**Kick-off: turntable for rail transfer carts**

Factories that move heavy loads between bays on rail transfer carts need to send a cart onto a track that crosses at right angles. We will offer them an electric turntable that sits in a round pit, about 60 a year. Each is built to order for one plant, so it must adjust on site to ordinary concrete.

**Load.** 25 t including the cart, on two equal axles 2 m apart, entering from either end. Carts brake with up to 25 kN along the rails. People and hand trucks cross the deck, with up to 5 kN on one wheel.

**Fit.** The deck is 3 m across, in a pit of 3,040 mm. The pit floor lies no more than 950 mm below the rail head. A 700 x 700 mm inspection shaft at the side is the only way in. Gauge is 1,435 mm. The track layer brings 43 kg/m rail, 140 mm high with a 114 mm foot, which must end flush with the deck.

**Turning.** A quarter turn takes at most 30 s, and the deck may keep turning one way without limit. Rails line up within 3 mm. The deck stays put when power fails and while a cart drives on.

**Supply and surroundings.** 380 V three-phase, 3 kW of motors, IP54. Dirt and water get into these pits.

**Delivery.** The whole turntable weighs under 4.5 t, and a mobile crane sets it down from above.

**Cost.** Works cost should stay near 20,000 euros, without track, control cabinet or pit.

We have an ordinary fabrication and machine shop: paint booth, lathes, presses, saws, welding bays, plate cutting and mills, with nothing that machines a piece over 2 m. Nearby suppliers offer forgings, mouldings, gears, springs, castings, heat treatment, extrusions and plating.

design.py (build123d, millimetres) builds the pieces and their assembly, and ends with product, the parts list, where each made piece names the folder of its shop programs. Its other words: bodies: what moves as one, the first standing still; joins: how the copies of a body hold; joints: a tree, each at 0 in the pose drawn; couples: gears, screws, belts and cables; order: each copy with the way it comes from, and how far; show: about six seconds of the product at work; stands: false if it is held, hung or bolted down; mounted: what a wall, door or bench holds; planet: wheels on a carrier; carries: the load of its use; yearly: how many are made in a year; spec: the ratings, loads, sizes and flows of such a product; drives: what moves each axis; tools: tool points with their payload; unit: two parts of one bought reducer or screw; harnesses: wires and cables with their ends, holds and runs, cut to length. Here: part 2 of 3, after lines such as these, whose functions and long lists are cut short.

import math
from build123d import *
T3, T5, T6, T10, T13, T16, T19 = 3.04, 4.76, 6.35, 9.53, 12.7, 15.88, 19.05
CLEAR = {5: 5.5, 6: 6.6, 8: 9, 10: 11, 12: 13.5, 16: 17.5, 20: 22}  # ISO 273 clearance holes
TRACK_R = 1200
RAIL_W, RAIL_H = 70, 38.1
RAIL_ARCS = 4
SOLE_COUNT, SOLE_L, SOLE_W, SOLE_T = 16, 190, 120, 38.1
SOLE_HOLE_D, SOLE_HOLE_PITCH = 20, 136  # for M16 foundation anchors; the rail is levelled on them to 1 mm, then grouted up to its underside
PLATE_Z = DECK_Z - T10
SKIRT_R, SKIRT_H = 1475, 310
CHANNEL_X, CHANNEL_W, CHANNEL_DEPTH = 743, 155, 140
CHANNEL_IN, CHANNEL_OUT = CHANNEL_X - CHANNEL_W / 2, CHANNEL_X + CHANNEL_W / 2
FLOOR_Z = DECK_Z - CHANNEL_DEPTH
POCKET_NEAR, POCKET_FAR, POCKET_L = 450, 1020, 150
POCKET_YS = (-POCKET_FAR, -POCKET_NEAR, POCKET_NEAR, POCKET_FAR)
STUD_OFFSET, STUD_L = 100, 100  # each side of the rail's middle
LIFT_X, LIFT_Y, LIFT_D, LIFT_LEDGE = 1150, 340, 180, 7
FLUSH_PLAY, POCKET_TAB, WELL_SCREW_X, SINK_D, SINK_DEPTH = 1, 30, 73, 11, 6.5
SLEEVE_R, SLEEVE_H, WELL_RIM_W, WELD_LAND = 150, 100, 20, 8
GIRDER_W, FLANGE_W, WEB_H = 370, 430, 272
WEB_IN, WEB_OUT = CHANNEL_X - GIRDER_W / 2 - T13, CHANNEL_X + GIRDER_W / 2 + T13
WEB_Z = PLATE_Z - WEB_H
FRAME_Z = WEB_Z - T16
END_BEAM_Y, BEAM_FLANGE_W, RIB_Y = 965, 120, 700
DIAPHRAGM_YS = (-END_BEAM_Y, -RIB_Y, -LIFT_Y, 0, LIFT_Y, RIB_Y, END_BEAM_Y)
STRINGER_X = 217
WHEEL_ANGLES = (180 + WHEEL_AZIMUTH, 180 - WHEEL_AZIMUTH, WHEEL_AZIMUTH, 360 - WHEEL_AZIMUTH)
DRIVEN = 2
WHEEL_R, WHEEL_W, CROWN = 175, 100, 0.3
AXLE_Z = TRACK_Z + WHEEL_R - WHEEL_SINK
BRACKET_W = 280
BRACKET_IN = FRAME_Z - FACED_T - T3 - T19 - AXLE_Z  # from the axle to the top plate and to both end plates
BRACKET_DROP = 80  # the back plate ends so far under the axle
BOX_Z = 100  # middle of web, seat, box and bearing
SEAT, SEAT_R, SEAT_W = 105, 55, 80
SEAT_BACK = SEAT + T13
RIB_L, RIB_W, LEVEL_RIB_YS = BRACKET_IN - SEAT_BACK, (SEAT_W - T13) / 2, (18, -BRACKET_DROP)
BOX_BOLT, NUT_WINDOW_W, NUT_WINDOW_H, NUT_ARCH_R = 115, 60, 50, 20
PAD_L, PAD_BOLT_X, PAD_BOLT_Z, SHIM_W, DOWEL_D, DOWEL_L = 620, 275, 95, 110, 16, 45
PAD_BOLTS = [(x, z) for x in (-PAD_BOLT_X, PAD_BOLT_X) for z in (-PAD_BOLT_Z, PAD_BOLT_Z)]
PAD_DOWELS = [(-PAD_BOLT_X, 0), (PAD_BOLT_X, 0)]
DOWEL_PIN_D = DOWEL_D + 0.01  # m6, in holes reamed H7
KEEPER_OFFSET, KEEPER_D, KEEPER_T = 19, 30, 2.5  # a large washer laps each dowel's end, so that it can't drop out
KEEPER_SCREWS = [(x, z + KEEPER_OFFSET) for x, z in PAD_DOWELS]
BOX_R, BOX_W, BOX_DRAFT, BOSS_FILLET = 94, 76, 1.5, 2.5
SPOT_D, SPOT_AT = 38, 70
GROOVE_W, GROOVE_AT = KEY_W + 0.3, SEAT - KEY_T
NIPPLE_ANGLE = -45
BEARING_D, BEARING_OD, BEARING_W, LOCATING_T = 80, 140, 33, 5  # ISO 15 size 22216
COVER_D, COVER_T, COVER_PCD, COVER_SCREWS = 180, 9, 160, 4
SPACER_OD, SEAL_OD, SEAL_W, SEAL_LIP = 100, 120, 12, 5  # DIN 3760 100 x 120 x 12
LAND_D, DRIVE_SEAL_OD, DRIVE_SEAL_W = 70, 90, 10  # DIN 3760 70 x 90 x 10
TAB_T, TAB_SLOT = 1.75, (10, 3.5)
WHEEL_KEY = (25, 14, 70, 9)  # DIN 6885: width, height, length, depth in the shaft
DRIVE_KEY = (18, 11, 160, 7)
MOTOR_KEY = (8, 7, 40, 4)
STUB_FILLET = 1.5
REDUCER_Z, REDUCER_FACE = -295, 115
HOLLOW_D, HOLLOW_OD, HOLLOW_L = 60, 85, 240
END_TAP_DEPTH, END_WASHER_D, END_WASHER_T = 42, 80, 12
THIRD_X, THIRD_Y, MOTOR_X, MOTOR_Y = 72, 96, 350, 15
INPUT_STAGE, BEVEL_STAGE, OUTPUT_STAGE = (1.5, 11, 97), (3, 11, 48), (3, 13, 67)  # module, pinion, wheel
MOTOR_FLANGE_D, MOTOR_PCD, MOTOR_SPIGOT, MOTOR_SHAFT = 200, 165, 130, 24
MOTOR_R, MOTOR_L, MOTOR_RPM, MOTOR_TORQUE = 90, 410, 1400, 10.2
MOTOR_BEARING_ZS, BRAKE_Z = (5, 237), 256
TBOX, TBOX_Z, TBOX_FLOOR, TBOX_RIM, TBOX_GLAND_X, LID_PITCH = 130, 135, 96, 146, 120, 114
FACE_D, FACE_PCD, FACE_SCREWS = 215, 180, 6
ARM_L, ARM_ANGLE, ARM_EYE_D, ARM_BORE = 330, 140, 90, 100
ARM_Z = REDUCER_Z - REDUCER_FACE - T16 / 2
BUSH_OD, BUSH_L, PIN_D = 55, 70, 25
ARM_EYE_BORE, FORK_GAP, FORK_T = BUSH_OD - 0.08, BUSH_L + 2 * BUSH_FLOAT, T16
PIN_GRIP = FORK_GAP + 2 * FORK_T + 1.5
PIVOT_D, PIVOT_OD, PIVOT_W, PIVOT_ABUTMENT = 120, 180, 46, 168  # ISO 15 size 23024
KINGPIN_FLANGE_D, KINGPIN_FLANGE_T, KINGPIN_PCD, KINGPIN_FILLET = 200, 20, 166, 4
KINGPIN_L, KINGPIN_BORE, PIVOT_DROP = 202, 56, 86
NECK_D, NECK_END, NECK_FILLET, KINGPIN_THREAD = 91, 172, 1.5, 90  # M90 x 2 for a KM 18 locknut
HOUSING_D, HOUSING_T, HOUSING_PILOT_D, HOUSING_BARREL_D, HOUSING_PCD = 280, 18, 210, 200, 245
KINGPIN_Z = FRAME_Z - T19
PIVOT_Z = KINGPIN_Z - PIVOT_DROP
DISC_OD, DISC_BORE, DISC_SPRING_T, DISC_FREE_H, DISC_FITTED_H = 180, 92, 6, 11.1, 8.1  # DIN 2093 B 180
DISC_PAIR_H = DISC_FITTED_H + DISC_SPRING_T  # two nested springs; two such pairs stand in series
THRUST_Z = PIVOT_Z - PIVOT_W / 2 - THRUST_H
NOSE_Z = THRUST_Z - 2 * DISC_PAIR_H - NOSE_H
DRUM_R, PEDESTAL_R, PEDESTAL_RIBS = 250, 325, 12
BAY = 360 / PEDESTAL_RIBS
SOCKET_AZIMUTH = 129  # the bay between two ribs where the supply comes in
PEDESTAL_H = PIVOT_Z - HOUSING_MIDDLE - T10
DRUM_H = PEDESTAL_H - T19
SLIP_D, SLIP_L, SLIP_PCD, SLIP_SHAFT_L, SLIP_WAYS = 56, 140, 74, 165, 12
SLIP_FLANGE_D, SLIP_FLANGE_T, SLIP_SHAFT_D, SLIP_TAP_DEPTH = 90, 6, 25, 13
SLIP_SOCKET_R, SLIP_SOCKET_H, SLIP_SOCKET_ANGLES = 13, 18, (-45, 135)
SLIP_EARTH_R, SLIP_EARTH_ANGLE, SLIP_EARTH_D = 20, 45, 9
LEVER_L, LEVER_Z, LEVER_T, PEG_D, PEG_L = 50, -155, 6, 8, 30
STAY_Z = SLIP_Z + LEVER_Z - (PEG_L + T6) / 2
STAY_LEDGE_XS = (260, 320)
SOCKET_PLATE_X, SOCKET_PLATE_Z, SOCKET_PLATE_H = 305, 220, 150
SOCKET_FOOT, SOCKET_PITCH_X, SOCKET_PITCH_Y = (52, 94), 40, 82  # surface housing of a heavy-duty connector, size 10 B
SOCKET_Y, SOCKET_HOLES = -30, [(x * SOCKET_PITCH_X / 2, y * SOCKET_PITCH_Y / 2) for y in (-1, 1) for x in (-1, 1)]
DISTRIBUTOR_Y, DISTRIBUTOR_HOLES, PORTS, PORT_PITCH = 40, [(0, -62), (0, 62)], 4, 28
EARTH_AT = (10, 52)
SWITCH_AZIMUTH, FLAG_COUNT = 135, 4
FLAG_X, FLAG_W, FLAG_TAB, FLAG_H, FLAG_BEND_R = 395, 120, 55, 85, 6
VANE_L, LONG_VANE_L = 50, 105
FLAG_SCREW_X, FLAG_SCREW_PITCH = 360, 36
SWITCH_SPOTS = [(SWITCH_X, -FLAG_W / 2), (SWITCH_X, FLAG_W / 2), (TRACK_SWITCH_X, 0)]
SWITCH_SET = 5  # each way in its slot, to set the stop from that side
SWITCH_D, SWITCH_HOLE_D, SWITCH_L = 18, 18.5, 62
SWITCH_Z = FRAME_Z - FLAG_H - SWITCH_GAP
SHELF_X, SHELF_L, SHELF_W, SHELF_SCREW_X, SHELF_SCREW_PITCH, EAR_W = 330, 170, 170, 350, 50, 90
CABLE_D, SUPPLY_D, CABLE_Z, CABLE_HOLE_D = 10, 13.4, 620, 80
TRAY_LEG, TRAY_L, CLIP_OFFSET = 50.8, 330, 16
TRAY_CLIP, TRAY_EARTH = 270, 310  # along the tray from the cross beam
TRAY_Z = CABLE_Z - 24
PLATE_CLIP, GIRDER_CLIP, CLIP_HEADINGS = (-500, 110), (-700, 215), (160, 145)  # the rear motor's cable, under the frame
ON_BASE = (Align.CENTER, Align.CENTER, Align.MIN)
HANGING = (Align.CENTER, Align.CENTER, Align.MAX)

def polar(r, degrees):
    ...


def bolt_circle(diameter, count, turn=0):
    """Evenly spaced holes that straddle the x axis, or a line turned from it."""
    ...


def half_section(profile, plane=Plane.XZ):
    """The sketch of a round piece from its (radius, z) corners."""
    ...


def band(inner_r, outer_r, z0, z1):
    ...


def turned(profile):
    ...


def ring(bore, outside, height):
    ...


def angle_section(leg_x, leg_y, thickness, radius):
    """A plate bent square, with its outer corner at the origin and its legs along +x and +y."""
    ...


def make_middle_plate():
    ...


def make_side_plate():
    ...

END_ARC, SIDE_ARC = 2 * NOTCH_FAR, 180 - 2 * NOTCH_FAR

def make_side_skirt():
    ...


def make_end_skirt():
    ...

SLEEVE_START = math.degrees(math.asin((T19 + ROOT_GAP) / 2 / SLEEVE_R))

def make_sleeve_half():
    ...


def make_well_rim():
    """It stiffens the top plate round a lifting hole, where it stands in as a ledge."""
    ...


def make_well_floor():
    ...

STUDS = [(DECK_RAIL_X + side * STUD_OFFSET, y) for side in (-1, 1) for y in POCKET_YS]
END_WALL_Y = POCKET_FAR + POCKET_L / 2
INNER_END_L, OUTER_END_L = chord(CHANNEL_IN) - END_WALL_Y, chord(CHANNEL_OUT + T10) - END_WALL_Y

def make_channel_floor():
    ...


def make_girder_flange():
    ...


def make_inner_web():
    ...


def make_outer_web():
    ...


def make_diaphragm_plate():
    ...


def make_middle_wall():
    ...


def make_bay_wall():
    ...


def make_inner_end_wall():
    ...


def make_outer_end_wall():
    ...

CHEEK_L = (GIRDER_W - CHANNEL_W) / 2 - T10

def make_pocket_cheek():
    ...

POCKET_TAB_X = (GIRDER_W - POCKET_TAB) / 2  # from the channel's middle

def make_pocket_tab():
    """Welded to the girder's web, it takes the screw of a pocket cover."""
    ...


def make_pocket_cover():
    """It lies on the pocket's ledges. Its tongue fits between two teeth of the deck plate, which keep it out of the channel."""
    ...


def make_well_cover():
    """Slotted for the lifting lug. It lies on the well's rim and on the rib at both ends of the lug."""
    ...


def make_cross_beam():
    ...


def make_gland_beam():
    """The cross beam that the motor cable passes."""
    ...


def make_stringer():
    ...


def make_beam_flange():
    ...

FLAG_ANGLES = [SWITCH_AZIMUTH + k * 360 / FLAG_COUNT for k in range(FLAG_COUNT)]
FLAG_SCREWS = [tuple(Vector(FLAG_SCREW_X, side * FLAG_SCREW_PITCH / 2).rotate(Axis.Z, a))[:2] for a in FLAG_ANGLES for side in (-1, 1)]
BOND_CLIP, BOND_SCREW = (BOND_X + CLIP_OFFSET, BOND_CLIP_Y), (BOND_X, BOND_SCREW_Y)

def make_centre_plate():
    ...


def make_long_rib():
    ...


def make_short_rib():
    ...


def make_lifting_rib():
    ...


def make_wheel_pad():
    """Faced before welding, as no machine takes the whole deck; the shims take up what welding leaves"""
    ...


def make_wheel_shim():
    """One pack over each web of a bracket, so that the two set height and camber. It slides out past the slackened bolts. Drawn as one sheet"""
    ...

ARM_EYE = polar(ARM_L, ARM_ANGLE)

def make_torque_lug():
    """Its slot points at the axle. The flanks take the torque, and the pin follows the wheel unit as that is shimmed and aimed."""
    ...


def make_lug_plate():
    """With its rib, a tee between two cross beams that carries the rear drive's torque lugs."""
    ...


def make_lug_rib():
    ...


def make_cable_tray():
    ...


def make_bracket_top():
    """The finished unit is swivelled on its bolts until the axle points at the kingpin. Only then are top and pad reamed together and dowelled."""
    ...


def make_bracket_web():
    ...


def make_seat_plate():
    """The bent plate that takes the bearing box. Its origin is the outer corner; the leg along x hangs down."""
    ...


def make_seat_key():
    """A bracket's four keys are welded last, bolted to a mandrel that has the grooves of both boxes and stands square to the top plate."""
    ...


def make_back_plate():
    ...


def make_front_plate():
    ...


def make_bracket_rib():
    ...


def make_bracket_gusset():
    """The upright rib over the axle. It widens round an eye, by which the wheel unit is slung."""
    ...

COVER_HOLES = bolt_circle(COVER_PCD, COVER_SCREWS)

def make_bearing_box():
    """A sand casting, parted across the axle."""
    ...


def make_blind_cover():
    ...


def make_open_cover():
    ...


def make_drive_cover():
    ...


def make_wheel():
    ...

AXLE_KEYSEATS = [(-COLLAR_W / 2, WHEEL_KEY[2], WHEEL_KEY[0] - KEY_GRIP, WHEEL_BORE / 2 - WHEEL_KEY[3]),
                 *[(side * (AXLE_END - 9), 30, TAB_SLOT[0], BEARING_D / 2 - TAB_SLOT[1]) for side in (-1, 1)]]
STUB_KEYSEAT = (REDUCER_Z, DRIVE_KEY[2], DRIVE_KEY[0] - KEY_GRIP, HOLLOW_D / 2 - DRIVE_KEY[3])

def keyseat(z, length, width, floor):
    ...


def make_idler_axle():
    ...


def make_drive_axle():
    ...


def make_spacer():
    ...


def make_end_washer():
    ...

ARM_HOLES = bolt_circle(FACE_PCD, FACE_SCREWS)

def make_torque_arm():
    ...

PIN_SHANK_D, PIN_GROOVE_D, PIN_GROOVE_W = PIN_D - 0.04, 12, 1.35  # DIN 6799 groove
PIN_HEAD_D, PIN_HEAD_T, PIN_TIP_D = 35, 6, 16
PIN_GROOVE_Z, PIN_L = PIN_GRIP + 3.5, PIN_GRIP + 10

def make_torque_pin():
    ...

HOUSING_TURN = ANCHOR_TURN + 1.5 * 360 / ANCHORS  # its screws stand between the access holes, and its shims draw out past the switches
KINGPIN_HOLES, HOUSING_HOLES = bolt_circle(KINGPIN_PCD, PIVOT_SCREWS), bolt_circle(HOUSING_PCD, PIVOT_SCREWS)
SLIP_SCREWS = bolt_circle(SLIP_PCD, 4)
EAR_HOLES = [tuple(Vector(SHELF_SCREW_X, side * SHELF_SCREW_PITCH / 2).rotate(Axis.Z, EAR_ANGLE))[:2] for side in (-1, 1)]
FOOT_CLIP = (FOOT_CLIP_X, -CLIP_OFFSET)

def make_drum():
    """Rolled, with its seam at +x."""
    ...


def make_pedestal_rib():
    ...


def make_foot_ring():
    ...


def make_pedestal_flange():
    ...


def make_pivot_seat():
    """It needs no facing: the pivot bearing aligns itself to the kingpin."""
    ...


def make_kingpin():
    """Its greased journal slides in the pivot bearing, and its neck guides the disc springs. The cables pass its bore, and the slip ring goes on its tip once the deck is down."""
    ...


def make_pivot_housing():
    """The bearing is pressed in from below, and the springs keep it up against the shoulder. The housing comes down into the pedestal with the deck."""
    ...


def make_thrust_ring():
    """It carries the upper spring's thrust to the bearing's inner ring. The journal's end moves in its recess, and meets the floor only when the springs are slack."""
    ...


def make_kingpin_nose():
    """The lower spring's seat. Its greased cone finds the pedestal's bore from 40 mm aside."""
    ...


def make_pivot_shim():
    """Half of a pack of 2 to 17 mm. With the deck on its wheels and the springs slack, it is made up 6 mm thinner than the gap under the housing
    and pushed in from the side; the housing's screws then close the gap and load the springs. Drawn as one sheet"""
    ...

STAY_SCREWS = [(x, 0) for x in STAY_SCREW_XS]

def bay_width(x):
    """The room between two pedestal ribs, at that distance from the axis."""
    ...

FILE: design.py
def make_stay_ledge():
    near, far = STAY_LEDGE_XS
    with BuildPart() as ledge:
        with BuildSketch():
            Polygon((near, -bay_width(near) / 2), (far, -bay_width(far) / 2), (far, bay_width(far) / 2), (near, bay_width(near) / 2), align=None)
        extrude(amount=T10)
        with Locations(STAY_SCREWS):
            Hole(8 / 2)  # M8
    return ledge.part


SOCKET_PLATE_W = bay_width(SOCKET_PLATE_X)
SOCKET_SCREWS = [(SOCKET_Y + x, y) for x, y in SOCKET_HOLES] + [(DISTRIBUTOR_Y + x, y) for x, y in DISTRIBUTOR_HOLES]


def make_socket_plate():
    with BuildPart() as plate:
        Box(SOCKET_PLATE_W, SOCKET_PLATE_H, T6, align=ON_BASE)
        with Locations(SOCKET_SCREWS):
            Hole(5 / 2)  # M5
        with Locations(EARTH_AT):
            Hole(6 / 2)  # M6
    return plate.part


def make_switch_shelf():
    with BuildPart() as shelf:
        with BuildSketch():
            RectangleRounded(SHELF_L, SHELF_W, 10, align=(Align.MIN, Align.CENTER))
            with Locations([(x - SHELF_X, y) for x, y in SWITCH_SPOTS]):
                SlotCenterToCenter(2 * SWITCH_SET, SWITCH_HOLE_D, rotation=90, mode=Mode.SUBTRACT)
        extrude(amount=T5)
        with Locations([(SHELF_SCREW_X - SHELF_X, side * SHELF_SCREW_PITCH / 2) for side in (-1, 1)]):
            Hole(CLEAR[8] / 2)
    return shelf.part


FLAG_SLOT_L = 15  # sets each of the four stops by 12 mm each way at the rim


def bent_flag(vane):
    """A Z of sheet: the tab lies along +x, and the vane along -x."""
    with BuildPart() as flag:
        extrude(angle_section(FLAG_TAB, FLAG_H / 2, T5, FLAG_BEND_R), FLAG_W / 2, both=True)
        extrude(Pos(T5, FLAG_H) * Rot(0, 0, 180) * angle_section(vane + T5, FLAG_H / 2, T5, FLAG_BEND_R), FLAG_W / 2, both=True)
        with BuildSketch(Plane.XZ):
            with Locations([(FLAG_X - FLAG_SCREW_X, side * FLAG_SCREW_PITCH / 2) for side in (-1, 1)]):
                SlotOverall(FLAG_SLOT_L, CLEAR[8], rotation=90)
        extrude(amount=-T5, mode=Mode.SUBTRACT)
    return flag.part


def make_flag():
    return bent_flag(VANE_L)


def make_long_flag():
    return bent_flag(LONG_VANE_L)


def make_rail_arc():
    """Cut to its curve from tempered plate of about 280 HB, whose flat face the wheels run on, in place of a rolled rail section"""
    with BuildPart() as rail:
        revolve(band(TRACK_R - RAIL_W / 2, TRACK_R + RAIL_W / 2, 0, RAIL_H), Axis.Z, 360 / RAIL_ARCS)
    return rail.part


SOLE_HOLES = [(-SOLE_HOLE_PITCH / 2, 0), (SOLE_HOLE_PITCH / 2, 0)]


def make_sole_plate():
    with BuildPart() as sole:
        with BuildSketch():
            RectangleRounded(SOLE_L, SOLE_W, 10)
        extrude(amount=SOLE_T)
        with Locations(SOLE_HOLES):
            Hole(SOLE_HOLE_D / 2)
    return sole.part


# Bought bearings, seals and keys. Shaft seals are drawn at their nominal sizes, without the oversize of rim and lip

INNER_RING_T, OUTER_RING_T = 7.5, 6


def make_bearing_inner(bore, outside, width):
    """Inner ring with its two rows of rollers as closed bands"""
    land, race = bore / 2 + INNER_RING_T, outside / 2 - OUTER_RING_T
    with BuildPart() as inner:
        revolve(band(land - 1.5, race + 1, 1.5, width / 2 - 2), Axis.Z)
        Sphere(race - 0.03, mode=Mode.INTERSECT)
        mirror(about=Plane.XY)
        revolve(half_section([(bore / 2, -width / 2, 1.5), (land, -width / 2), (land, width / 2), (bore / 2, width / 2, 1.5)]), Axis.Z)
    return inner.part


def make_bearing_outer(bore, outside, width, sealed=False):
    race = outside / 2 - OUTER_RING_T
    with BuildPart() as outer:
        Cylinder(outside / 2, width)
        chamfer(outer.edges().filter_by(GeomType.CIRCLE), 1.5)
        Sphere(race, mode=Mode.SUBTRACT)
        if sealed:
            for z in (-width / 2, width / 2 - 1):
                revolve(band(bore / 2 + INNER_RING_T + 0.1, race, z, z + 1), Axis.Z)
    return outer.part


def make_locating_ring():
    return ring(BEARING_OD - 13, BEARING_OD - 0.2, LOCATING_T)


def make_lip_seal(bore, outside, width):
    r, rim = bore / 2, outside / 2
    return turned([(r + 1, 0), (rim, 0, 0.8), (rim, width), (rim - 2, width), (rim - 2, 2), (r + 3, 2), (r + 3, width - 2), (r, width - 2), (r, width - 4)])


LOCKNUTS = {BEARING_D: (105, 15, 8, 3.5), KINGPIN_THREAD: (120, 16, 10, 4)}  # DIN 981: outside, width, and the slots' width and depth


def make_locknut(d):
    outside, width, slot_w, slot_depth = LOCKNUTS[d]
    with BuildPart() as nut:
        revolve(half_section([(d / 2, 0), (outside / 2, 0, 4), (outside / 2, width), (d / 2, width)]), Axis.Z)
        with PolarLocations(outside / 2, 4):
            Box(2 * slot_depth, slot_w, 2 * width, mode=Mode.SUBTRACT)
    return nut.part


def make_tab_washer(d):
    """Its inner tab lies in the shaft's slot; the outer tabs are drawn as a plain rim"""
    with BuildPart() as washer:
        add(ring(d + 0.2, LOCKNUTS[d][0] - 1, TAB_T))
        with Locations((d / 2, 0)):
            Box(2 * TAB_SLOT[1] - 0.4, TAB_SLOT[0] - 0.2, TAB_T, align=ON_BASE)
    return washer.part


def make_disc_spring():
    """At its fitted height, standing on its outer edge."""
    return turned([(DISC_BORE / 2, DISC_FITTED_H - DISC_SPRING_T), (DISC_OD / 2, 0), (DISC_OD / 2, DISC_SPRING_T), (DISC_BORE / 2, DISC_FITTED_H)])


def make_key(width, height, length, _depth):
    with BuildPart() as key:
        extrude(keyseat(0, length, width, 0), height)
    return key.part


def make_grease_nipple():
    with BuildPart() as nipple:
        revolve(half_section([(1, -7), (5, -7), (5, 0), (3.3, 0), (3.3, 6), (2.3, 8), (3.3, 10), (2.2, 12.5), (1, 12.5)]), Axis.Z)
        with BuildSketch():
            RegularPolygon(11 / 2, 6, major_radius=False)
            Circle(1, mode=Mode.SUBTRACT)
        extrude(amount=4)
    return nipple.part


def make_rubber_bush():
    """The rubber and its two steel sleeves, drawn as one solid"""
    sleeve_r, inner, outer = PIN_D / 2 + 5, BUSH_L / 2, BUSH_L / 2 - 4
    return turned([(PIN_D / 2, -inner), (sleeve_r, -inner), (sleeve_r, -outer), (BUSH_OD / 2, -outer, 1), (BUSH_OD / 2, outer, 1), (sleeve_r, outer), (sleeve_r, inner), (PIN_D / 2, inner)])


def make_pin_clip():
    with BuildPart() as clip:
        add(ring(PIN_GROOVE_D, 23, 1.3))
        with Locations((PIN_TIP_D / 2, 0)):
            Box(PIN_TIP_D, 10.45, 4, mode=Mode.SUBTRACT)
    return clip.part


# Bought reducer. Its gears are drawn as their pitch cylinders and cones


def pitch_radii(stage):
    module, pinion, wheel = stage
    return module * pinion / 2 - 0.2, module * wheel / 2 - 0.2


def along_x(y):
    """The plane whose normal is a reducer shaft at that height."""
    return Plane((0, y, 0), x_dir=(0, 0, -1), z_dir=(1, 0, 0))


# Bearings of the four shafts: radius, from, to
OUTPUT_BEARINGS = [(65, -112, -92), (65, 92, 112)]
THIRD_BEARINGS = [(31, -104, -86), (31, 86, 104)]
BEVEL_BEARINGS = [(31, 156, 174), (31, 184, 202)]
INPUT_BEARINGS = [(31, 260, 276), (34, 310, 325)]


def bearing_bodies(bearings, play=0.0):
    with BuildPart() as bodies:
        for r, z0, z1 in bearings:
            revolve(band(0, r + play, z0 - play, z1 + play), Axis.Z)
    return bodies.part


def make_reducer_case():
    wall, half_w, top, back = 12, 104, 205, 257
    with BuildPart() as case:
        with BuildSketch() as side:
            Polygon((-130, -128), (90, -128), (back, -80), (back, top), (-20, top), (-130, 90), align=None)
            fillet(side.vertices().sort_by_distance((-130, -128, 0))[0], 100)
            fillet(side.vertices().group_by(Axis.X)[-1], 20)
        extrude(amount=half_w, both=True)
        fillet(case.edges().group_by(Axis.Z)[0] + case.edges().group_by(Axis.Z)[-1], 8)
        Cylinder(FACE_D / 2, 2 * REDUCER_FACE)
        with Locations((THIRD_X, THIRD_Y)):
            Cylinder(45, 2 * half_w + 16)
        with Locations((165, THIRD_Y), (165, MOTOR_Y), (165, -50)):
            Box(160, 12, 2 * half_w + 12)  # ribs
        with Locations((110, top, 0)):
            Box(190, 12, 150)  # inspection cover
            Cylinder(11, 44, rotation=(90, 0, 0))  # breather
        with Locations((20, -128, 0)):
            Cylinder(12, 12, rotation=(90, 0, 0))  # drain plug
        with Locations(along_x(MOTOR_Y)):
            add(turned([(0, back - 5), (85, back - 5), (85, back + 12), (58, back + 16), (58, MOTOR_X - 24), (MOTOR_FLANGE_D / 2, MOTOR_X - 18), (MOTOR_FLANGE_D / 2, MOTOR_X),
                        (MOTOR_SPIGOT / 2, MOTOR_X, 0.5), (MOTOR_SPIGOT / 2, MOTOR_X - 4.5), (0, MOTOR_X - 4.5)]))
        with BuildSketch():
            offset(side.sketch, -wall)
            with Locations((179, 0)):
                Rectangle(54, 3 * top, mode=Mode.SUBTRACT)  # the partition that carries the bevel pinion
        extrude(amount=half_w - wall, both=True, mode=Mode.SUBTRACT)
        Hole(HOLLOW_OD / 2 + 0.5)
        add(bearing_bodies(OUTPUT_BEARINGS, 0.05), mode=Mode.SUBTRACT)
        with Locations((THIRD_X, THIRD_Y)):
            add(bearing_bodies(THIRD_BEARINGS, 0.05), mode=Mode.SUBTRACT)
        with Locations(along_x(THIRD_Y)):
            add(bearing_bodies([*BEVEL_BEARINGS, (24, 150, 208)], 0.05), mode=Mode.SUBTRACT)
        with Locations(along_x(MOTOR_Y)):
            add(bearing_bodies([*INPUT_BEARINGS, (24, 240, MOTOR_X)], 0.05), mode=Mode.SUBTRACT)
            with Locations([(x, y, MOTOR_X) for x, y in bolt_circle(MOTOR_PCD, 4)]):
                Hole(10 / 2, 24)
        with Locations([(x, y, -REDUCER_FACE) for x, y in ARM_HOLES]):
            Hole(12 / 2, 20)
    return case.part


def make_reducer_output():
    with BuildPart() as shaft:
        Cylinder(HOLLOW_OD / 2, HOLLOW_L)
        add(bearing_bodies([*OUTPUT_BEARINGS, (pitch_radii(OUTPUT_STAGE)[1], -80, -25)]))
        Hole(HOLLOW_D / 2)
        chamfer(shaft.edges().filter_by(GeomType.CIRCLE).group_by(SortBy.RADIUS)[0], STUB_FILLET)
        Box(HOLLOW_D / 2 + 4.4, DRIVE_KEY[0], HOLLOW_L, align=(Align.MIN, Align.CENTER, Align.CENTER), mode=Mode.SUBTRACT)
    return shaft.part


BEVEL_TOE = 0.7  # the teeth's small end, as a share of the cone


def make_reducer_third_shaft():
    pinion_r, wheel_r = pitch_radii(BEVEL_STAGE)
    with BuildPart() as shaft:
        add(bearing_bodies([(17.5, -90, 90), *THIRD_BEARINGS, (pitch_radii(OUTPUT_STAGE)[0], -83, -22)]))
        revolve(half_section([(0, 18), (BEVEL_TOE * wheel_r - 4, 18), (BEVEL_TOE * wheel_r, BEVEL_TOE * pinion_r + 0.4), (wheel_r, pinion_r + 0.4),
                              (wheel_r - 3, 32), (30, 32), (30, 55), (0, 55)]), Axis.Z)
    return shaft.part


def make_reducer_bevel_shaft():
    pinion_r, wheel_r = pitch_radii(BEVEL_STAGE)
    toe, heel = THIRD_X + BEVEL_TOE * wheel_r, THIRD_X + wheel_r
    with BuildPart() as shaft:
        revolve(half_section([(0, toe), (BEVEL_TOE * pinion_r, toe), (pinion_r, heel), (12.5, heel + 3), (12.5, 238), (0, 238)]), Axis.Z)
        add(bearing_bodies([*BEVEL_BEARINGS, (pitch_radii(INPUT_STAGE)[1], 212, 236)]))
    return shaft.part


def make_reducer_input():
    with BuildPart() as shaft:
        add(bearing_bodies([(pitch_radii(INPUT_STAGE)[0], 210, 245), (15, 242, 285), (20, 280, MOTOR_X - 6), *INPUT_BEARINGS]))
        with Locations((0, 0, MOTOR_X)):
            Hole(MOTOR_SHAFT / 2 + 0.015, 53)
            Box(MOTOR_SHAFT / 2 + 3.3, MOTOR_KEY[0], 53, align=(Align.MIN, Align.CENTER, Align.MAX), mode=Mode.SUBTRACT)
    return shaft.part


# Bought brake motor. Its origin is the flange face, z runs to the tail, and the terminal box is on +x.

LID_HOLES = [(y * LID_PITCH / 2, z * LID_PITCH / 2) for y in (-1, 1) for z in (-1, 1)]
PHASE_ZS = [TBOX_Z + z for z in (-22, -4, 14)]
BOARD_X, BOARD_Y, EARTH_Z = TBOX_FLOOR + 14, -15, TBOX_Z - 44
RECTIFIER_Y, RECTIFIER_Z = -5, TBOX_Z + 40
INNER_EARTH = Pos(BOARD_X, BOARD_Y, EARTH_Z) * Rot(0, 90, 0)
OUTER_EARTH = Pos(TBOX_GLAND_X, 20, TBOX_Z - TBOX / 2 - 9) * Rot(180, 0, 0)


def make_motor_frame():
    with BuildPart() as frame:
        revolve(half_section([(13, -3.5), (MOTOR_SPIGOT / 2 - 0.02, -3.5, 0.5), (MOTOR_SPIGOT / 2 - 0.02, 0), (MOTOR_FLANGE_D / 2, 0), (MOTOR_FLANGE_D / 2, 12, 1), (55, 12),
                              (55, 42), (76, 55), (76, 245), (68, BRAKE_Z), (13, BRAKE_Z), (13, 233), (68, 233), (68, 60), (45, 45), (45, 24), (13, 24)]), Axis.Z)
        add(bearing_bodies([(26, z, z + 15) for z in MOTOR_BEARING_ZS]), mode=Mode.SUBTRACT)
        with BuildSketch(Plane.XY.offset(58)):
            with PolarLocations(84, 23, start_angle=48, angular_range=276):
                Rectangle(20, 3)
            Circle(MOTOR_R, mode=Mode.INTERSECT)
        extrude(amount=180)  # cooling fins
        with Locations((70, 0, TBOX_Z)):
            Box(25, 56, 80, align=(Align.MIN, Align.CENTER, Align.CENTER))
        floor = Plane((TBOX_FLOOR, 0, TBOX_Z), x_dir=(0, 1, 0), z_dir=(1, 0, 0))
        with BuildSketch(floor.offset(-5)):
            RectangleRounded(TBOX, TBOX, 8)
        extrude(amount=TBOX_RIM - TBOX_FLOOR + 5)
        with BuildSketch(floor):
            Rectangle(TBOX - 12, TBOX - 12)
            with Locations(LID_HOLES):
                Circle(7, mode=Mode.SUBTRACT)
        extrude(amount=TBOX_RIM, mode=Mode.SUBTRACT)
        with Locations(INNER_EARTH):
            Cylinder(7, BOARD_X - TBOX_FLOOR, align=HANGING)
        with Locations(OUTER_EARTH):
            Cylinder(7, 14, align=HANGING)
        with Locations(INNER_EARTH, OUTER_EARTH):
            Cylinder(6 / 2, 12, align=HANGING, mode=Mode.SUBTRACT)
        with Locations(floor.offset(TBOX_RIM - TBOX_FLOOR)):
            with Locations(LID_HOLES):
                Hole(5 / 2, 16)
        with Locations(Pos(TBOX_GLAND_X, TBOX / 2, TBOX_Z) * Rot(-90, 0, 0)):
            Hole(20 / 2, 7)
        with Locations(bolt_circle(MOTOR_PCD, 4)):
            Hole(CLEAR[10] / 2, 13)
    return frame.part


def make_motor_stator():
    return turned([(40.4, 90), (44, 90), (44, 66, 5), (63, 66, 5), (63, 90), (68, 90), (68, 200), (63, 200), (63, 224, 5), (44, 224, 5), (44, 200), (40.4, 200)])


MOTOR_KEYSEAT = (-26, MOTOR_KEY[2], MOTOR_KEY[0], MOTOR_SHAFT / 2 - MOTOR_KEY[3])


def make_motor_rotor():
    with BuildPart() as rotor:
        revolve(half_section([(0, -50), (MOTOR_SHAFT / 2, -50, 1), (MOTOR_SHAFT / 2, 0), (12.47, 0), (12.47, 24.1), (16, 24.1), (16, 80), (36, 80), (40, 90), (40, 200), (36, 210),
                              (16, 210), (16, 232.9), (12.47, 232.9), (12.47, BRAKE_Z), (10, BRAKE_Z), (10, 385), (0, 385)]), Axis.Z)
        extrude(keyseat(*MOTOR_KEYSEAT), 10, mode=Mode.SUBTRACT)
    return rotor.part


def make_brake_magnet():
    """Coil body and armature, drawn released."""
    return turned([(60, 0), (66, 0), (66, 60, 2), (22, 60), (22, 10.6), (60, 10.6)])


def make_brake_disc():
    return turned([(10, 0.3), (57, 0.3), (57, 10.3), (20, 10.3), (20, 25), (10, 25)])


def make_fan():
    with BuildPart() as fan:
        revolve(half_section([(10, 0), (78, 0), (78, 3), (18, 3), (18, 40), (10, 40)]), Axis.Z)
        with PolarLocations(47, 8):
            Box(60, 2.5, 34, align=ON_BASE)
    return fan.part


def make_fan_cowl():
    with BuildPart() as cowl:
        revolve(half_section([(MOTOR_R, 220), (MOTOR_R + 1.5, 220), (MOTOR_R + 1.5, MOTOR_L, 18), (0, MOTOR_L), (0, MOTOR_L - 1.5), (MOTOR_R, MOTOR_L - 1.5, 17)]), Axis.Z)
        with BuildSketch(Plane.XY.offset(MOTOR_L)):
            for y in range(-55, 56, 11):
                length = math.sqrt(66**2 - y**2) - 3
                with Locations((-3 - length / 2, y), (3 + length / 2, y)):
                    Rectangle(length, 7)
        extrude(amount=-2, mode=Mode.SUBTRACT)
    return cowl.part


def make_terminal_board():
    """Studs U1, V1 and W1, and the star link over the other three."""
    with BuildPart() as board:
        with Locations((TBOX_FLOOR, BOARD_Y - 10, PHASE_ZS[1])):
            Box(BOARD_X - TBOX_FLOOR, 38, 54, align=(Align.MIN, Align.CENTER, Align.CENTER))
        with Locations((BOARD_X, BOARD_Y - 20, PHASE_ZS[1])):
            Box(2, 9, 46)
        with Locations([(BOARD_X, y, z) for y in (BOARD_Y, BOARD_Y - 20) for z in PHASE_ZS]):
            Cylinder(4 / 2, 20, rotation=(0, 90, 0))
    return board.part


def make_brake_rectifier():
    with BuildPart() as rectifier:
        Box(26, 38, 22, align=(Align.MIN, Align.MAX, Align.CENTER))
    return rectifier.part


def make_terminal_lid():
    with BuildPart() as lid:
        with BuildSketch():
            RectangleRounded(TBOX, TBOX, 8)
        extrude(amount=5)
        with Locations(LID_HOLES):
            Hole(CLEAR[5] / 2)
    return lid.part


# Bought electrics

SLIP_SOCKETS = [polar(SLIP_SOCKET_R, a) for a in SLIP_SOCKET_ANGLES]
SLIP_EARTH = polar(SLIP_EARTH_R, SLIP_EARTH_ANGLE)


def make_slip_ring_housing():
    """Its pilot enters the kingpin's bore, and carries an M17 socket for each motor and an earth terminal for the deck."""
    pilot = (KINGPIN_BORE - 0.1) / 2
    with BuildPart() as housing:
        revolve(half_section([(0, 4), (0, -12), (20, -12), (20, 12 - SLIP_L), (SLIP_SHAFT_D / 2 + 0.05, 12 - SLIP_L), (SLIP_SHAFT_D / 2 + 0.05, -SLIP_L), (SLIP_D / 2, -SLIP_L, 2),
                              (SLIP_D / 2, -SLIP_FLANGE_T), (SLIP_FLANGE_D / 2, -SLIP_FLANGE_T), (SLIP_FLANGE_D / 2, 0), (pilot, 0), (pilot, 4, 0.5)]), Axis.Z)
        with Locations(SLIP_SOCKETS):
            Cylinder(17 / 2, SLIP_SOCKET_H, align=ON_BASE)
        with Locations(SLIP_EARTH):
            Cylinder(SLIP_EARTH_D / 2, SLIP_SOCKET_H, align=ON_BASE)
        with Locations(SLIP_SCREWS):
            Hole(CLEAR[6] / 2)
    return housing.part


def make_slip_ring_shaft():
    """With the lever and peg by which it is kept from turning."""
    with BuildPart() as shaft:
        revolve(half_section([(0, -SLIP_SHAFT_L), (SLIP_SHAFT_D / 2, -SLIP_SHAFT_L, 1), (SLIP_SHAFT_D / 2, 12.1 - SLIP_L), (15, 12.1 - SLIP_L), (15, -12.1), (0, -12.1)]), Axis.Z)
        with Locations([(0, 0, -20 - 9 * k) for k in range(SLIP_WAYS)]):
            Cylinder(18, 4)
        with BuildSketch(Plane.XY.offset(LEVER_Z)):
            Circle(SLIP_SHAFT_D / 2 + 5)
            SlotCenterPoint((LEVER_L / 2, 0), (LEVER_L, 0), 2 * PEG_D)
        extrude(amount=LEVER_T)
        with Locations((LEVER_L, 0, LEVER_Z)):
            Cylinder(PEG_D / 2, PEG_L, align=HANGING)
    return shaft.part


SOCKET_GLAND = (0, -62, 32)
SOCKET_EARTH = (0, 36, 30)


def make_power_socket():
    """Size 10 B surface housing with its pin insert and cable gland."""
    with BuildPart() as socket:
        with BuildSketch():
            RectangleRounded(*SOCKET_FOOT, 5)
        extrude(amount=6)
        with BuildSketch():
            RectangleRounded(43, 72, 4)
        extrude(amount=56)
        with Locations((0, 0, 42)):
            Box(34, 51, 14, align=ON_BASE, mode=Mode.SUBTRACT)
            with GridLocations(14, 8, 2, 5):
                Cylinder(1.25, 10, align=ON_BASE)
        with Locations(Pos(SOCKET_GLAND) * Rot(-90, 0, 0)):
            Cylinder(11, 27, align=ON_BASE)
        with Locations(SOCKET_HOLES):
            Hole(CLEAR[5] / 2)
    return socket.part


PORT_H = 30


def make_distributor():
    """Three M12 sockets for the switches, and a fourth for the cabinet's cable."""
    with BuildPart() as box:
        with BuildSketch():
            RectangleRounded(30, PORTS * PORT_PITCH + 26, 6)
        extrude(amount=6)
        Box(30, PORTS * PORT_PITCH - 2, 20, align=ON_BASE)
        with GridLocations(0, PORT_PITCH, 1, PORTS):
            Cylinder(7.5, PORT_H, align=ON_BASE)
        with Locations(DISTRIBUTOR_HOLES):
            Hole(CLEAR[5] / 2)
    return box.part


def make_switch():
    return turned([(0, 0), (SWITCH_D / 2, 0, 0.5), (SWITCH_D / 2, SWITCH_L - 12), (6, SWITCH_L - 12), (6, SWITCH_L), (0, SWITCH_L)])


GLAND_H = 26


def make_gland():
    with BuildPart() as gland:
        revolve(half_section([(0, -9), (10, -9, 0.6), (10, 0), (11.5, 0), (11.5, GLAND_H, 4), (0, GLAND_H)]), Axis.Z)
        with BuildSketch(Plane.XY, Plane.XY.offset(12)):
            RegularPolygon(24 / 2, 6, major_radius=False)
        extrude(amount=6)
        Hole(CABLE_D / 2)
    return gland.part


def make_cable_clip(cable_d):
    """A P-clip: the screw is at the origin, and the cable runs along x."""
    with BuildPart() as clip:
        with BuildSketch(Plane.YZ):
            with Locations((-7, 0)):
                Rectangle(CLIP_OFFSET + 7, 2, align=Align.MIN)
            with Locations((CLIP_OFFSET, cable_d / 2 + 2)):
                Circle(cable_d / 2 + 1.8)
                Circle(cable_d / 2 - 0.05, mode=Mode.SUBTRACT)
        extrude(amount=7.5, both=True)
        Hole(CLEAR[6] / 2)
    return clip.part


# Standard fasteners: across flats, bolt head, nut
HEX = {4: (7, 2.8, 3.2), 6: (10, 4, 5.2), 8: (13, 5.3, 6.8), 10: (16, 6.4, 8.4), 12: (18, 7.5, 10.8), 16: (24, 10, 14.8), 18: (24, 0, 4), 20: (30, 12.5, 18)}


def hexagon(flats, height):
    with BuildPart() as head:
        with BuildSketch():
            RegularPolygon(flats / 2, 6, major_radius=False)
        extrude(amount=height)
    return head.part


def make_bolt(d, length):
    with BuildPart() as bolt:
        revolve(half_section([(0, -length), (d / 2, -length, 0.6), (d / 2, 0), (0, 0)]), Axis.Z)
        add(hexagon(*HEX[d][:2]))
    return bolt.part


def make_nut(d):
    with BuildPart() as nut:
        add(hexagon(HEX[d][0], HEX[d][2]))
        Hole(d / 2)
    return nut.part


# DIN 127 B: outside, thickness
LOCK_D, LOCK_T = {8: 14.8, 10: 18.1, 12: 21.1, 20: 33.6}, {8: 2, 10: 2.2, 12: 2.5, 20: 4}


def make_lock_washer(d):
    """Pressed flat."""
    with BuildPart() as washer:
        add(ring(d + 0.2, LOCK_D[d], LOCK_T[d]))
        Box(d, 1, d, align=(Align.MIN, Align.CENTER, Align.CENTER), mode=Mode.SUBTRACT)
    return washer.part


def make_cap_screw(d, length):
    head_d, key = {5: (8.5, 4), 6: (10, 5), 16: (24, 14)}[d]
    with BuildPart() as screw:
        revolve(half_section([(0, -length), (d / 2, -length, 0.6), (d / 2, 0), (head_d / 2, 0), (head_d / 2, d, d / 12), (0, d)]), Axis.Z)
        with Locations((0, 0, 0.45 * d)):
            add(hexagon(key, d), mode=Mode.SUBTRACT)
    return screw.part


def make_stud():
    """Screwed into the channel floor and welded there."""
    return turned([(0, -STUD_L), (10, -STUD_L, 0.6), (10, 0, 0.6), (0, 0)])


def make_dowel():
    """It is drawn out by the M8 thread in its lower end."""
    return turned([(0, 12), (4, 12), (4, 0), (DOWEL_PIN_D / 2, 0, 1), (DOWEL_PIN_D / 2, DOWEL_L, 1.6), (0, DOWEL_L)])


# Places

FLIP, LEVEL, ACROSS = Rot(180, 0, 0), Rot(-90, 0, 0), Rot(0, 90, 0)
ALONG_X, ALONG_Y = Plane.XZ.location, Plane.YZ.location
SIDES = (-1, 1)
HALVES = [Rot(0, 0, 0), Rot(0, 0, 180)]
WALL_XS = (CHANNEL_IN - T10, CHANNEL_OUT)
WELLS = [Pos(LIFT_X, side * LIFT_Y, PLATE_Z) for side in SIDES]
UNITS = [Rot(0, 0, a) * Pos(TRACK_R, 0, AXLE_Z) * ALONG_Y for a in WHEEL_ANGLES]
BOXES = [unit * Pos(0, 0, side * BOX_Z) for unit in UNITS for side in SIDES]
AXLE_ENDS = [unit * turn for unit in UNITS for turn in (FLIP, Rot(0, 0, 0))]  # inner end, outer end
FEET = [box * foot.location for box in BOXES for foot in (Plane((BOX_BOLT, 0, 0), (1, 0, 0), (0, 1, 0)), Plane((0, -BOX_BOLT, 0), (0, -1, 0), (-1, 0, 0)))]
WHEEL_COVERS = [end * Pos(0, 0, BOX_Z - BOX_W / 2) * FLIP for end in AXLE_ENDS]
END_COVERS = [end * Pos(0, 0, BOX_Z + BOX_W / 2) for end in AXLE_ENDS]
TOPS = [unit * Pos(0, BRACKET_IN, 0) * LEVEL for unit in UNITS]
DRIVES = UNITS[:DRIVEN]
DRIVE_ENDS = [2 * u for u in range(DRIVEN)]
BLIND_ENDS = [b for b in range(len(AXLE_ENDS)) if b not in DRIVE_ENDS]


def on(hosts, *places):
    return [host * place for host in hosts for place in places]


POCKETS = on([Pos(CHANNEL_X, y, PLATE_Z) for y in POCKET_YS], *HALVES)  # by turns outside and inside the channel
FLUSH_SEATS = [*on(POCKETS, Pos(POCKET_TAB_X, 0, T10 - SINK_DEPTH)), *on(WELLS, *[Pos(side * WELL_SCREW_X, 0, T10 - SINK_DEPTH) for side in SIDES])]
REDUCERS = on(DRIVES, Pos(0, 0, REDUCER_Z))
THIRD_SHAFTS = on(REDUCERS, Pos(THIRD_X, THIRD_Y, 0))
BEVEL_SHAFTS = on(REDUCERS, Pos(0, THIRD_Y, 0) * ACROSS)
MOTORS = on(REDUCERS, Pos(MOTOR_X, MOTOR_Y, 0) * ACROSS)
LIDS = on(MOTORS, Pos(TBOX_RIM, 0, TBOX_Z) * ACROSS)
MOTOR_GLANDS = on(MOTORS, Pos(TBOX_GLAND_X, TBOX / 2, TBOX_Z) * LEVEL)
EYES = on(DRIVES, Pos(*ARM_EYE, ARM_Z))
PINS = on(EYES, Pos(0, 0, -FORK_GAP / 2 - FORK_T))
REAR_EYE_X = EYES[1].position.X
PEDESTAL = Rot(0, 0, SOCKET_AZIMUTH)
RING_BAY, STAY_BAY = PEDESTAL * Rot(0, 0, BAY), PEDESTAL * Rot(0, 0, 2 * BAY)
HOUSING = PEDESTAL * Rot(0, 0, HOUSING_TURN) * Pos(0, 0, PEDESTAL_H + T10)
SOCKET_FACE = PEDESTAL * Pos(SOCKET_PLATE_X + T6, 0, SOCKET_PLATE_Z) * ALONG_Y
SOCKET, DISTRIBUTOR = SOCKET_FACE * Pos(SOCKET_Y, 0, 0), SOCKET_FACE * Pos(DISTRIBUTOR_Y, 0, 0)
SHELF = Rot(0, 0, SWITCH_AZIMUTH) * Pos(SHELF_X, 0, PEDESTAL_H)
SWITCHES = [Rot(0, 0, SWITCH_AZIMUTH) * Pos(x, y, SWITCH_Z) * FLIP for x, y in SWITCH_SPOTS]
FLAGS = [Rot(0, 0, a) * Pos(FLAG_X, 0, FRAME_Z) * Rot(0, 0, 180) * LEVEL for a in FLAG_ANGLES]
BEAM_GLAND = Pos(0, -LIFT_Y - T13 / 2, CABLE_Z) * ALONG_X
TRAY = Pos(-CLIP_OFFSET + TRAY_LEG / 2, -LIFT_Y - T13 / 2, TRAY_Z) * ALONG_X * Rot(0, 0, 180)
CLIPS = [Pos(-CLIP_OFFSET, -LIFT_Y - T13 / 2 - TRAY_CLIP, TRAY_Z) * Rot(0, 0, -90),
         *[Pos(x, y, FRAME_Z) * Rot(0, 0, heading) * FLIP for (x, y), heading in zip((PLATE_CLIP, GIRDER_CLIP), CLIP_HEADINGS)]]
EARTH_CLIP = Pos(*BOND_CLIP, FRAME_Z) * Rot(0, 0, -90) * FLIP

SUPPLY_CLIP = PEDESTAL * Pos(*FOOT_CLIP, T19)
# Tray, outside of the front motor, inside both terminal boxes, centre plate, socket plate
EARTHS = [Pos(-CLIP_OFFSET, -LIFT_Y - T13 / 2 - TRAY_EARTH, TRAY_Z), MOTORS[0] * OUTER_EARTH, *on(MOTORS, INNER_EARTH),
          Pos(*BOND_SCREW, FRAME_Z) * FLIP, SOCKET_FACE * Pos(*EARTH_AT, 0)]
LUG_T, EARTH_WASHER_T = 0.8, 0.7  # a ring terminal's tongue, and the serrated washer under it

# Where the lock washers lie
PAD_SEATS = [top * Pos(x, y, -3) * FLIP for top in TOPS for x, y in PAD_BOLTS]
KEEPER_SEATS = [top * Pos(x, y, -KEEPER_T) * FLIP for top in TOPS for x, y in KEEPER_SCREWS]
NUT_SEATS = [foot * Pos(0, 0, SEAT_BACK + 3) for foot in FEET]
END_SEATS = on(REDUCERS, Pos(0, 0, -HOLLOW_L / 2 - END_WASHER_T) * FLIP)
ARM_SEATS = on(DRIVES, *[Pos(x, y, ARM_Z - T16 / 2) * FLIP for x, y in ARM_HOLES])
MOTOR_SEATS = on(MOTORS, *[Pos(x, y, 12) for x, y in bolt_circle(MOTOR_PCD, 4)])
SHELF_SEATS = [PEDESTAL * Pos(x, y, PEDESTAL_H + T5) for x, y in EAR_HOLES]
FLAG_SEATS = [Pos(x, y, FRAME_Z - T5 - 1.6) * FLIP for x, y in FLAG_SCREWS]
STAY_SEATS = [STAY_BAY * Pos(x, y, STAY_Z + T6 + 1.6) for x, y in STAY_SCREWS]

# Where the pivot's plain washers lie
KINGPIN_SEATS = [Pos(x, y, KINGPIN_Z - KINGPIN_FLANGE_T) * FLIP for x, y in KINGPIN_HOLES]
HOUSING_SEATS = [HOUSING * Pos(x, y, HOUSING_T) for x, y in HOUSING_HOLES]


def over_lock_washers(d, seats):
    return [seat * Pos(0, 0, LOCK_T[d]) for seat in seats]


if __name__ == "__main__":

    def at(piece, places):
        return [place * piece for place in places]

    def both_halves(piece, places):
        return [half * place * piece for half in HALVES for place in places]

    assembly = Compound(children=[
        *at(make_sole_plate(), PolarLocations(TRACK_R, SOLE_COUNT)),  # Sole plate
        *at(make_rail_arc(), [Pos(0, 0, SOLE_T) * Rot(0, 0, k * 360 / RAIL_ARCS) for k in range(RAIL_ARCS)]),  # Rail arc
        PEDESTAL * Rot(0, 0, 180) * make_drum(),  # Drum-1
        PEDESTAL * make_foot_ring(),  # Foot ring-1
        *at(make_pedestal_rib(), [PEDESTAL * p * Pos(0, T13 / 2, 0) * ALONG_X for p in PolarLocations((DRUM_R + PEDESTAL_R) / 2, PEDESTAL_RIBS, 180 / PEDESTAL_RIBS)]),  # Pedestal rib
        PEDESTAL * Pos(0, 0, DRUM_H) * make_pedestal_flange(),  # Pedestal flange-1
        STAY_BAY * Pos(0, 0, STAY_Z - T10) * make_stay_ledge(),  # Stay ledge-1
        SOCKET_FACE * Pos(0, 0, -T6) * make_socket_plate(),  # Socket plate-1
        *at(make_pivot_shim(), [HOUSING * half * Pos(0, 0, -T10) for half in HALVES]),  # Pivot shim
        HOUSING * make_pivot_housing(),  # Pivot housing-1
        Pos(0, 0, PIVOT_Z) * make_bearing_outer(PIVOT_D, PIVOT_OD, PIVOT_W, sealed=True),  # Pivot outer ring-1
        Pos(0, 0, PIVOT_Z) * make_bearing_inner(PIVOT_D, PIVOT_OD, PIVOT_W),  # Pivot inner ring-1
        *at(ring(17, 30, 3), HOUSING_SEATS),  # Housing washer
        *at(make_bolt(16, 55), on(HOUSING_SEATS, Pos(0, 0, 3))),  # Housing screw
        Pos(0, 0, KINGPIN_Z) * FLIP * make_kingpin(),  # Kingpin-1
        *at(ring(17, 30, 3), KINGPIN_SEATS),  # Kingpin washer
        *at(make_bolt(16, 40), on(KINGPIN_SEATS, Pos(0, 0, 3))),  # Kingpin screw
        Pos(0, 0, FRAME_Z) * FLIP * make_pivot_seat(),  # Pivot seat-1
        Pos(0, 0, THRUST_Z) * make_thrust_ring(),  # Thrust ring-1
        *at(make_disc_spring(), on([Pos(0, 0, THRUST_Z - DISC_PAIR_H)], Pos(0, 0, DISC_SPRING_T), Rot(0, 0, 0), FLIP, Pos(0, 0, -DISC_SPRING_T) * FLIP)),  # Disc spring
        Pos(0, 0, NOSE_Z) * make_kingpin_nose(),  # Kingpin nose-1
        Pos(0, 0, NOSE_Z) * FLIP * make_tab_washer(KINGPIN_THREAD),  # Kingpin tab washer-1
        Pos(0, 0, NOSE_Z - TAB_T) * FLIP * make_locknut(KINGPIN_THREAD),  # Kingpin locknut-1

        Pos(0, 0, PLATE_Z) * make_middle_plate(),  # Middle plate-1
        *both_halves(make_side_plate(), [Pos(0, 0, PLATE_Z)]),  # Side plate
        *both_halves(make_side_skirt(), [Pos(0, 0, PLATE_Z - SKIRT_H) * Rot(0, 0, -SIDE_ARC / 2)]),  # Side skirt
        *both_halves(make_end_skirt(), [Pos(0, 0, PLATE_Z - SKIRT_H) * Rot(0, 0, SIDE_ARC / 2)]),  # End skirt
        *both_halves(make_channel_floor(), [Pos(0, 0, FLOOR_Z - T19)]),  # Channel floor
        *both_halves(make_middle_wall(), [Pos(x, 0, FLOOR_Z) * ALONG_Y for x in WALL_XS]),  # Middle wall
        *both_halves(make_bay_wall(), [Pos(x, s * (POCKET_NEAR + POCKET_FAR) / 2, FLOOR_Z) * ALONG_Y for x in WALL_XS for s in SIDES]),  # Bay wall
        *both_halves(make_inner_end_wall(), [Pos(WALL_XS[0], s * (END_WALL_Y + INNER_END_L / 2), FLOOR_Z) * ALONG_Y for s in SIDES]),  # Inner end wall
        *both_halves(make_outer_end_wall(), [Pos(WALL_XS[1], s * (END_WALL_Y + OUTER_END_L / 2), FLOOR_Z) * ALONG_Y for s in SIDES]),  # Outer end wall
        *both_halves(make_pocket_cheek(), [Pos(CHANNEL_X + side * (GIRDER_W - CHEEK_L) / 2, y + s * (POCKET_L + T13) / 2 + T13 / 2, FLOOR_Z) * ALONG_X
                                           for side in SIDES for y in POCKET_YS for s in SIDES]),  # Pocket cheek
        *both_halves(make_stud(), [Pos(x, y, FLOOR_Z - T19 + STUD_L) for x, y in STUDS]),  # Clip stud
        *both_halves(make_pocket_tab(), on(POCKETS, Pos(POCKET_TAB_X, 0, 0))),  # Pocket tab
        *both_halves(make_pocket_cover(), POCKETS),  # Pocket cover
        *both_halves(make_well_cover(), WELLS),  # Well cover
        *both_halves(make_cap_screw(6, 16), FLUSH_SEATS),  # Deck cover screw
        *both_halves(make_inner_web(), [Pos(WEB_IN, 0, WEB_Z) * ALONG_Y]),  # Inner web
        *both_halves(make_outer_web(), [Pos(WEB_OUT - T13, 0, WEB_Z) * ALONG_Y]),  # Outer web
        *both_halves(make_diaphragm_plate(), [Pos(CHANNEL_X, y + T13 / 2, WEB_Z) * ALONG_X for y in DIAPHRAGM_YS]),  # Diaphragm plate
        *both_halves(make_girder_flange(), [Pos(0, 0, FRAME_Z)]),  # Girder flange
        *at(make_cross_beam(), [Pos(0, y + T13 / 2, WEB_Z) * ALONG_X for y in (END_BEAM_Y, -END_BEAM_Y, LIFT_Y)]),  # Cross beam
        Pos(0, -LIFT_Y + T13 / 2, WEB_Z) * ALONG_X * make_gland_beam(),  # Gland beam-1
        *both_halves(make_beam_flange(), [Pos(0, END_BEAM_Y - BEAM_FLANGE_W / 2, FRAME_Z)]),  # Beam flange
        *both_halves(make_stringer(), [Pos(STRINGER_X - T13 / 2, 0, WEB_Z) * ALONG_Y]),  # Stringer
        Pos(0, 0, FRAME_Z) * make_centre_plate(),  # Centre plate-1
        *both_halves(make_long_rib(), [Pos(WEB_OUT, T10 / 2, WEB_Z) * ALONG_X]),  # Long rib
        *both_halves(make_short_rib(), [Pos(WEB_OUT, s * RIB_Y + T10 / 2, WEB_Z) * ALONG_X for s in SIDES]),  # Short rib
        *both_halves(make_lifting_rib(), [Pos(WEB_OUT, s * LIFT_Y + T19 / 2, WEB_Z) * ALONG_X for s in SIDES]),  # Lifting rib
        *both_halves(make_sleeve_half(), on(WELLS, *[Pos(0, 0, -SLEEVE_H) * half * Rot(0, 0, SLEEVE_START) for half in HALVES])),  # Sleeve half
        *both_halves(make_well_rim(), on(WELLS, *[Pos(0, 0, -T6) * half for half in HALVES])),  # Well rim
        *both_halves(make_well_floor(), on(WELLS, Pos(0, 0, -SLEEVE_H - T6), Pos(0, 0, -SLEEVE_H) * FLIP)),  # Well floor
        *at(make_wheel_pad(), [top * Pos(0, 0, T19 + T3) for top in TOPS]),  # Wheel pad
        Pos(REAR_EYE_X, LIFT_Y + BEAM_FLANGE_W / 2, FRAME_Z) * make_lug_plate(),  # Lug plate-1
        Pos(REAR_EYE_X - T13 / 2, (LIFT_Y + END_BEAM_Y) / 2, WEB_Z) * ALONG_Y * make_lug_rib(),  # Lug rib-1
        *at(make_torque_lug(), on(EYES, Pos(0, 0, -FORK_GAP / 2 - FORK_T), Pos(0, 0, FORK_GAP / 2))),  # Torque lug
        TRAY * make_cable_tray(),  # Cable tray-1

        *at(make_bracket_top(), TOPS),  # Bracket top
        *at(make_bracket_web(), [box * Pos(0, 0, -T13 / 2) for box in BOXES]),  # Bracket web
        *at(make_seat_plate(), [box * Pos(-SEAT_BACK, SEAT_BACK, 0) * Rot(0, 0, -90) for box in BOXES]),  # Seat plate
        *at(make_seat_key(), [foot * Pos(0, 0, GROOVE_AT) for foot in FEET]),  # Seat key
        *at(make_back_plate(), [unit * Pos(-BRACKET_IN - T10, -BRACKET_DROP, 0) * ACROSS for unit in UNITS]),  # Back plate
        *at(make_front_plate(), [unit * Pos(BRACKET_IN, SEAT, 0) * ACROSS for unit in UNITS]),  # Front plate
        *at(make_bracket_rib(), on(UNITS, *[Pos(-SEAT_BACK, y, s * (BRACKET_W - RIB_W) / 2) * Rot(0, 0, 90) * ACROSS for s in SIDES for y in LEVEL_RIB_YS])),  # Bracket rib
        *at(make_bracket_gusset(), on(UNITS, *[Rot(0, -90 * s, 0) * Pos(BOX_Z + T13 / 2, SEAT_BACK, -T10 / 2) for s in SIDES])),  # Bracket gusset
        *at(make_wheel_shim(), on(TOPS, *[half * Pos(0, PAD_BOLT_Z, T19) for half in HALVES])),  # Wheel shim
        *at(make_dowel(), [top * Pos(x, y, 0) for top in TOPS for x, y in PAD_DOWELS]),  # Dowel
        *at(ring(10.5, KEEPER_D, KEEPER_T), on(KEEPER_SEATS, FLIP)),  # Dowel keeper
        *at(make_lock_washer(10), KEEPER_SEATS),  # Keeper lock washer
        *at(make_bolt(10, 20), over_lock_washers(10, KEEPER_SEATS)),  # Keeper screw
        *at(ring(21, 37, 3), [top * Pos(x, y, -3) for top in TOPS for x, y in PAD_BOLTS]),  # Pad washer
        *at(make_lock_washer(20), PAD_SEATS),  # Pad lock washer
        *at(make_bolt(20, 50), over_lock_washers(20, PAD_SEATS)),  # Pad bolt

        *at(make_wheel(), UNITS),  # Wheel
        *at(make_drive_axle(), DRIVES),  # Drive axle
        *at(make_idler_axle(), UNITS[DRIVEN:]),  # Idler axle
        *at(make_key(*WHEEL_KEY), [unit * Pos(AXLE_KEYSEATS[0][3], 0, AXLE_KEYSEATS[0][0]) for unit in UNITS]),  # Wheel key
        *at(make_spacer(), [end * Pos(0, 0, WHEEL_W / 2) for end in AXLE_ENDS]),  # Spacer
        *at(make_bearing_inner(BEARING_D, BEARING_OD, BEARING_W), BOXES),  # Bearing inner ring
        *at(make_bearing_outer(BEARING_D, BEARING_OD, BEARING_W), BOXES),  # Bearing outer ring
        *at(make_locating_ring(), [box * Pos(0, 0, z) for box in BOXES[1::2] for z in (-BEARING_W / 2 - LOCATING_T, BEARING_W / 2)]),  # Locating ring
        *at(make_tab_washer(BEARING_D), [end * Pos(0, 0, BOX_Z + BEARING_W / 2) for end in AXLE_ENDS]),  # Tab washer
        *at(make_locknut(BEARING_D), [end * Pos(0, 0, BOX_Z + BEARING_W / 2 + TAB_T) for end in AXLE_ENDS]),  # Locknut
        *at(make_bearing_box(), BOXES),  # Bearing box
        *at(make_open_cover(), WHEEL_COVERS),  # Open cover
        *at(make_lip_seal(SPACER_OD, SEAL_OD, SEAL_W), [c * Pos(0, 0, COVER_T - SEAL_LIP) * FLIP for c in WHEEL_COVERS]),  # Lip seal
        *at(make_blind_cover(), [END_COVERS[b] for b in BLIND_ENDS]),  # Blind cover
        *at(make_drive_cover(), [END_COVERS[b] for b in DRIVE_ENDS]),  # Drive cover
        *at(make_lip_seal(LAND_D, DRIVE_SEAL_OD, DRIVE_SEAL_W), [END_COVERS[b] * Pos(0, 0, COVER_T) * FLIP for b in DRIVE_ENDS]),  # Drive seal
        *at(make_bolt(8, 20), [c * Pos(x, y, COVER_T) for pair in zip(WHEEL_COVERS, END_COVERS) for c in pair for x, y in COVER_HOLES]),  # Cover screw
        *at(make_grease_nipple(), [box * Rot(0, 0, NIPPLE_ANGLE) * Pos(BOX_R, 0, 0) * ACROSS for box in BOXES]),  # Grease nipple
        *at(make_bolt(20, 80), [foot * Pos(0, 0, SPOT_AT) * FLIP for foot in FEET]),  # Box bolt
        *at(ring(21, 37, 3), [foot * Pos(0, 0, SEAT_BACK) for foot in FEET]),  # Box washer
        *at(make_lock_washer(20), NUT_SEATS),  # Box lock washer
        *at(make_nut(20), over_lock_washers(20, NUT_SEATS)),  # Box nut

        *at(make_reducer_case(), REDUCERS),  # Reducer case
        *at(make_reducer_output(), REDUCERS),  # Reducer output shaft
        *at(make_reducer_third_shaft(), THIRD_SHAFTS),  # Reducer third shaft
        *at(make_reducer_bevel_shaft(), BEVEL_SHAFTS),  # Reducer bevel shaft
        *at(make_reducer_input(), on(MOTORS, Pos(0, 0, -MOTOR_X))),  # Reducer input shaft
        *at(make_key(*DRIVE_KEY), on(REDUCERS, Pos(STUB_KEYSEAT[3], 0, 0))),  # Drive key
        *at(make_end_washer(), on(END_SEATS, FLIP)),  # End washer
        *at(make_lock_washer(20), END_SEATS),  # End lock washer
        *at(make_bolt(20, 50), over_lock_washers(20, END_SEATS)),  # End bolt
        *at(make_torque_arm(), on(DRIVES, Pos(0, 0, ARM_Z - T16 / 2) * Rot(0, 0, ARM_ANGLE))),  # Torque arm
        *at(make_lock_washer(12), ARM_SEATS),  # Arm lock washer
        *at(make_bolt(12, 35), over_lock_washers(12, ARM_SEATS)),  # Arm bolt
        *at(make_rubber_bush(), EYES),  # Rubber bush
        *at(make_torque_pin(), PINS),  # Torque pin
        *at(ring(17, 30, 3), on(PINS, Pos(0, 0, PIN_GRIP))),  # Pin washer
        *at(make_pin_clip(), on(PINS, Pos(0, 0, PIN_GROOVE_Z + 0.02))),  # Pin clip
        *at(make_motor_frame(), MOTORS),  # Motor frame
        *at(make_motor_stator(), MOTORS),  # Motor stator
        *at(make_motor_rotor(), MOTORS),  # Motor rotor
        *at(ring(25, 52, 15), on(MOTORS, *[Pos(0, 0, z) for z in MOTOR_BEARING_ZS])),  # Motor bearing
        *at(make_key(*MOTOR_KEY), on(MOTORS, Pos(MOTOR_KEYSEAT[3], 0, MOTOR_KEYSEAT[0]))),  # Motor key
        *at(make_brake_magnet(), on(MOTORS, Pos(0, 0, BRAKE_Z))),  # Brake magnet
        *at(make_brake_disc(), on(MOTORS, Pos(0, 0, BRAKE_Z))),  # Brake disc
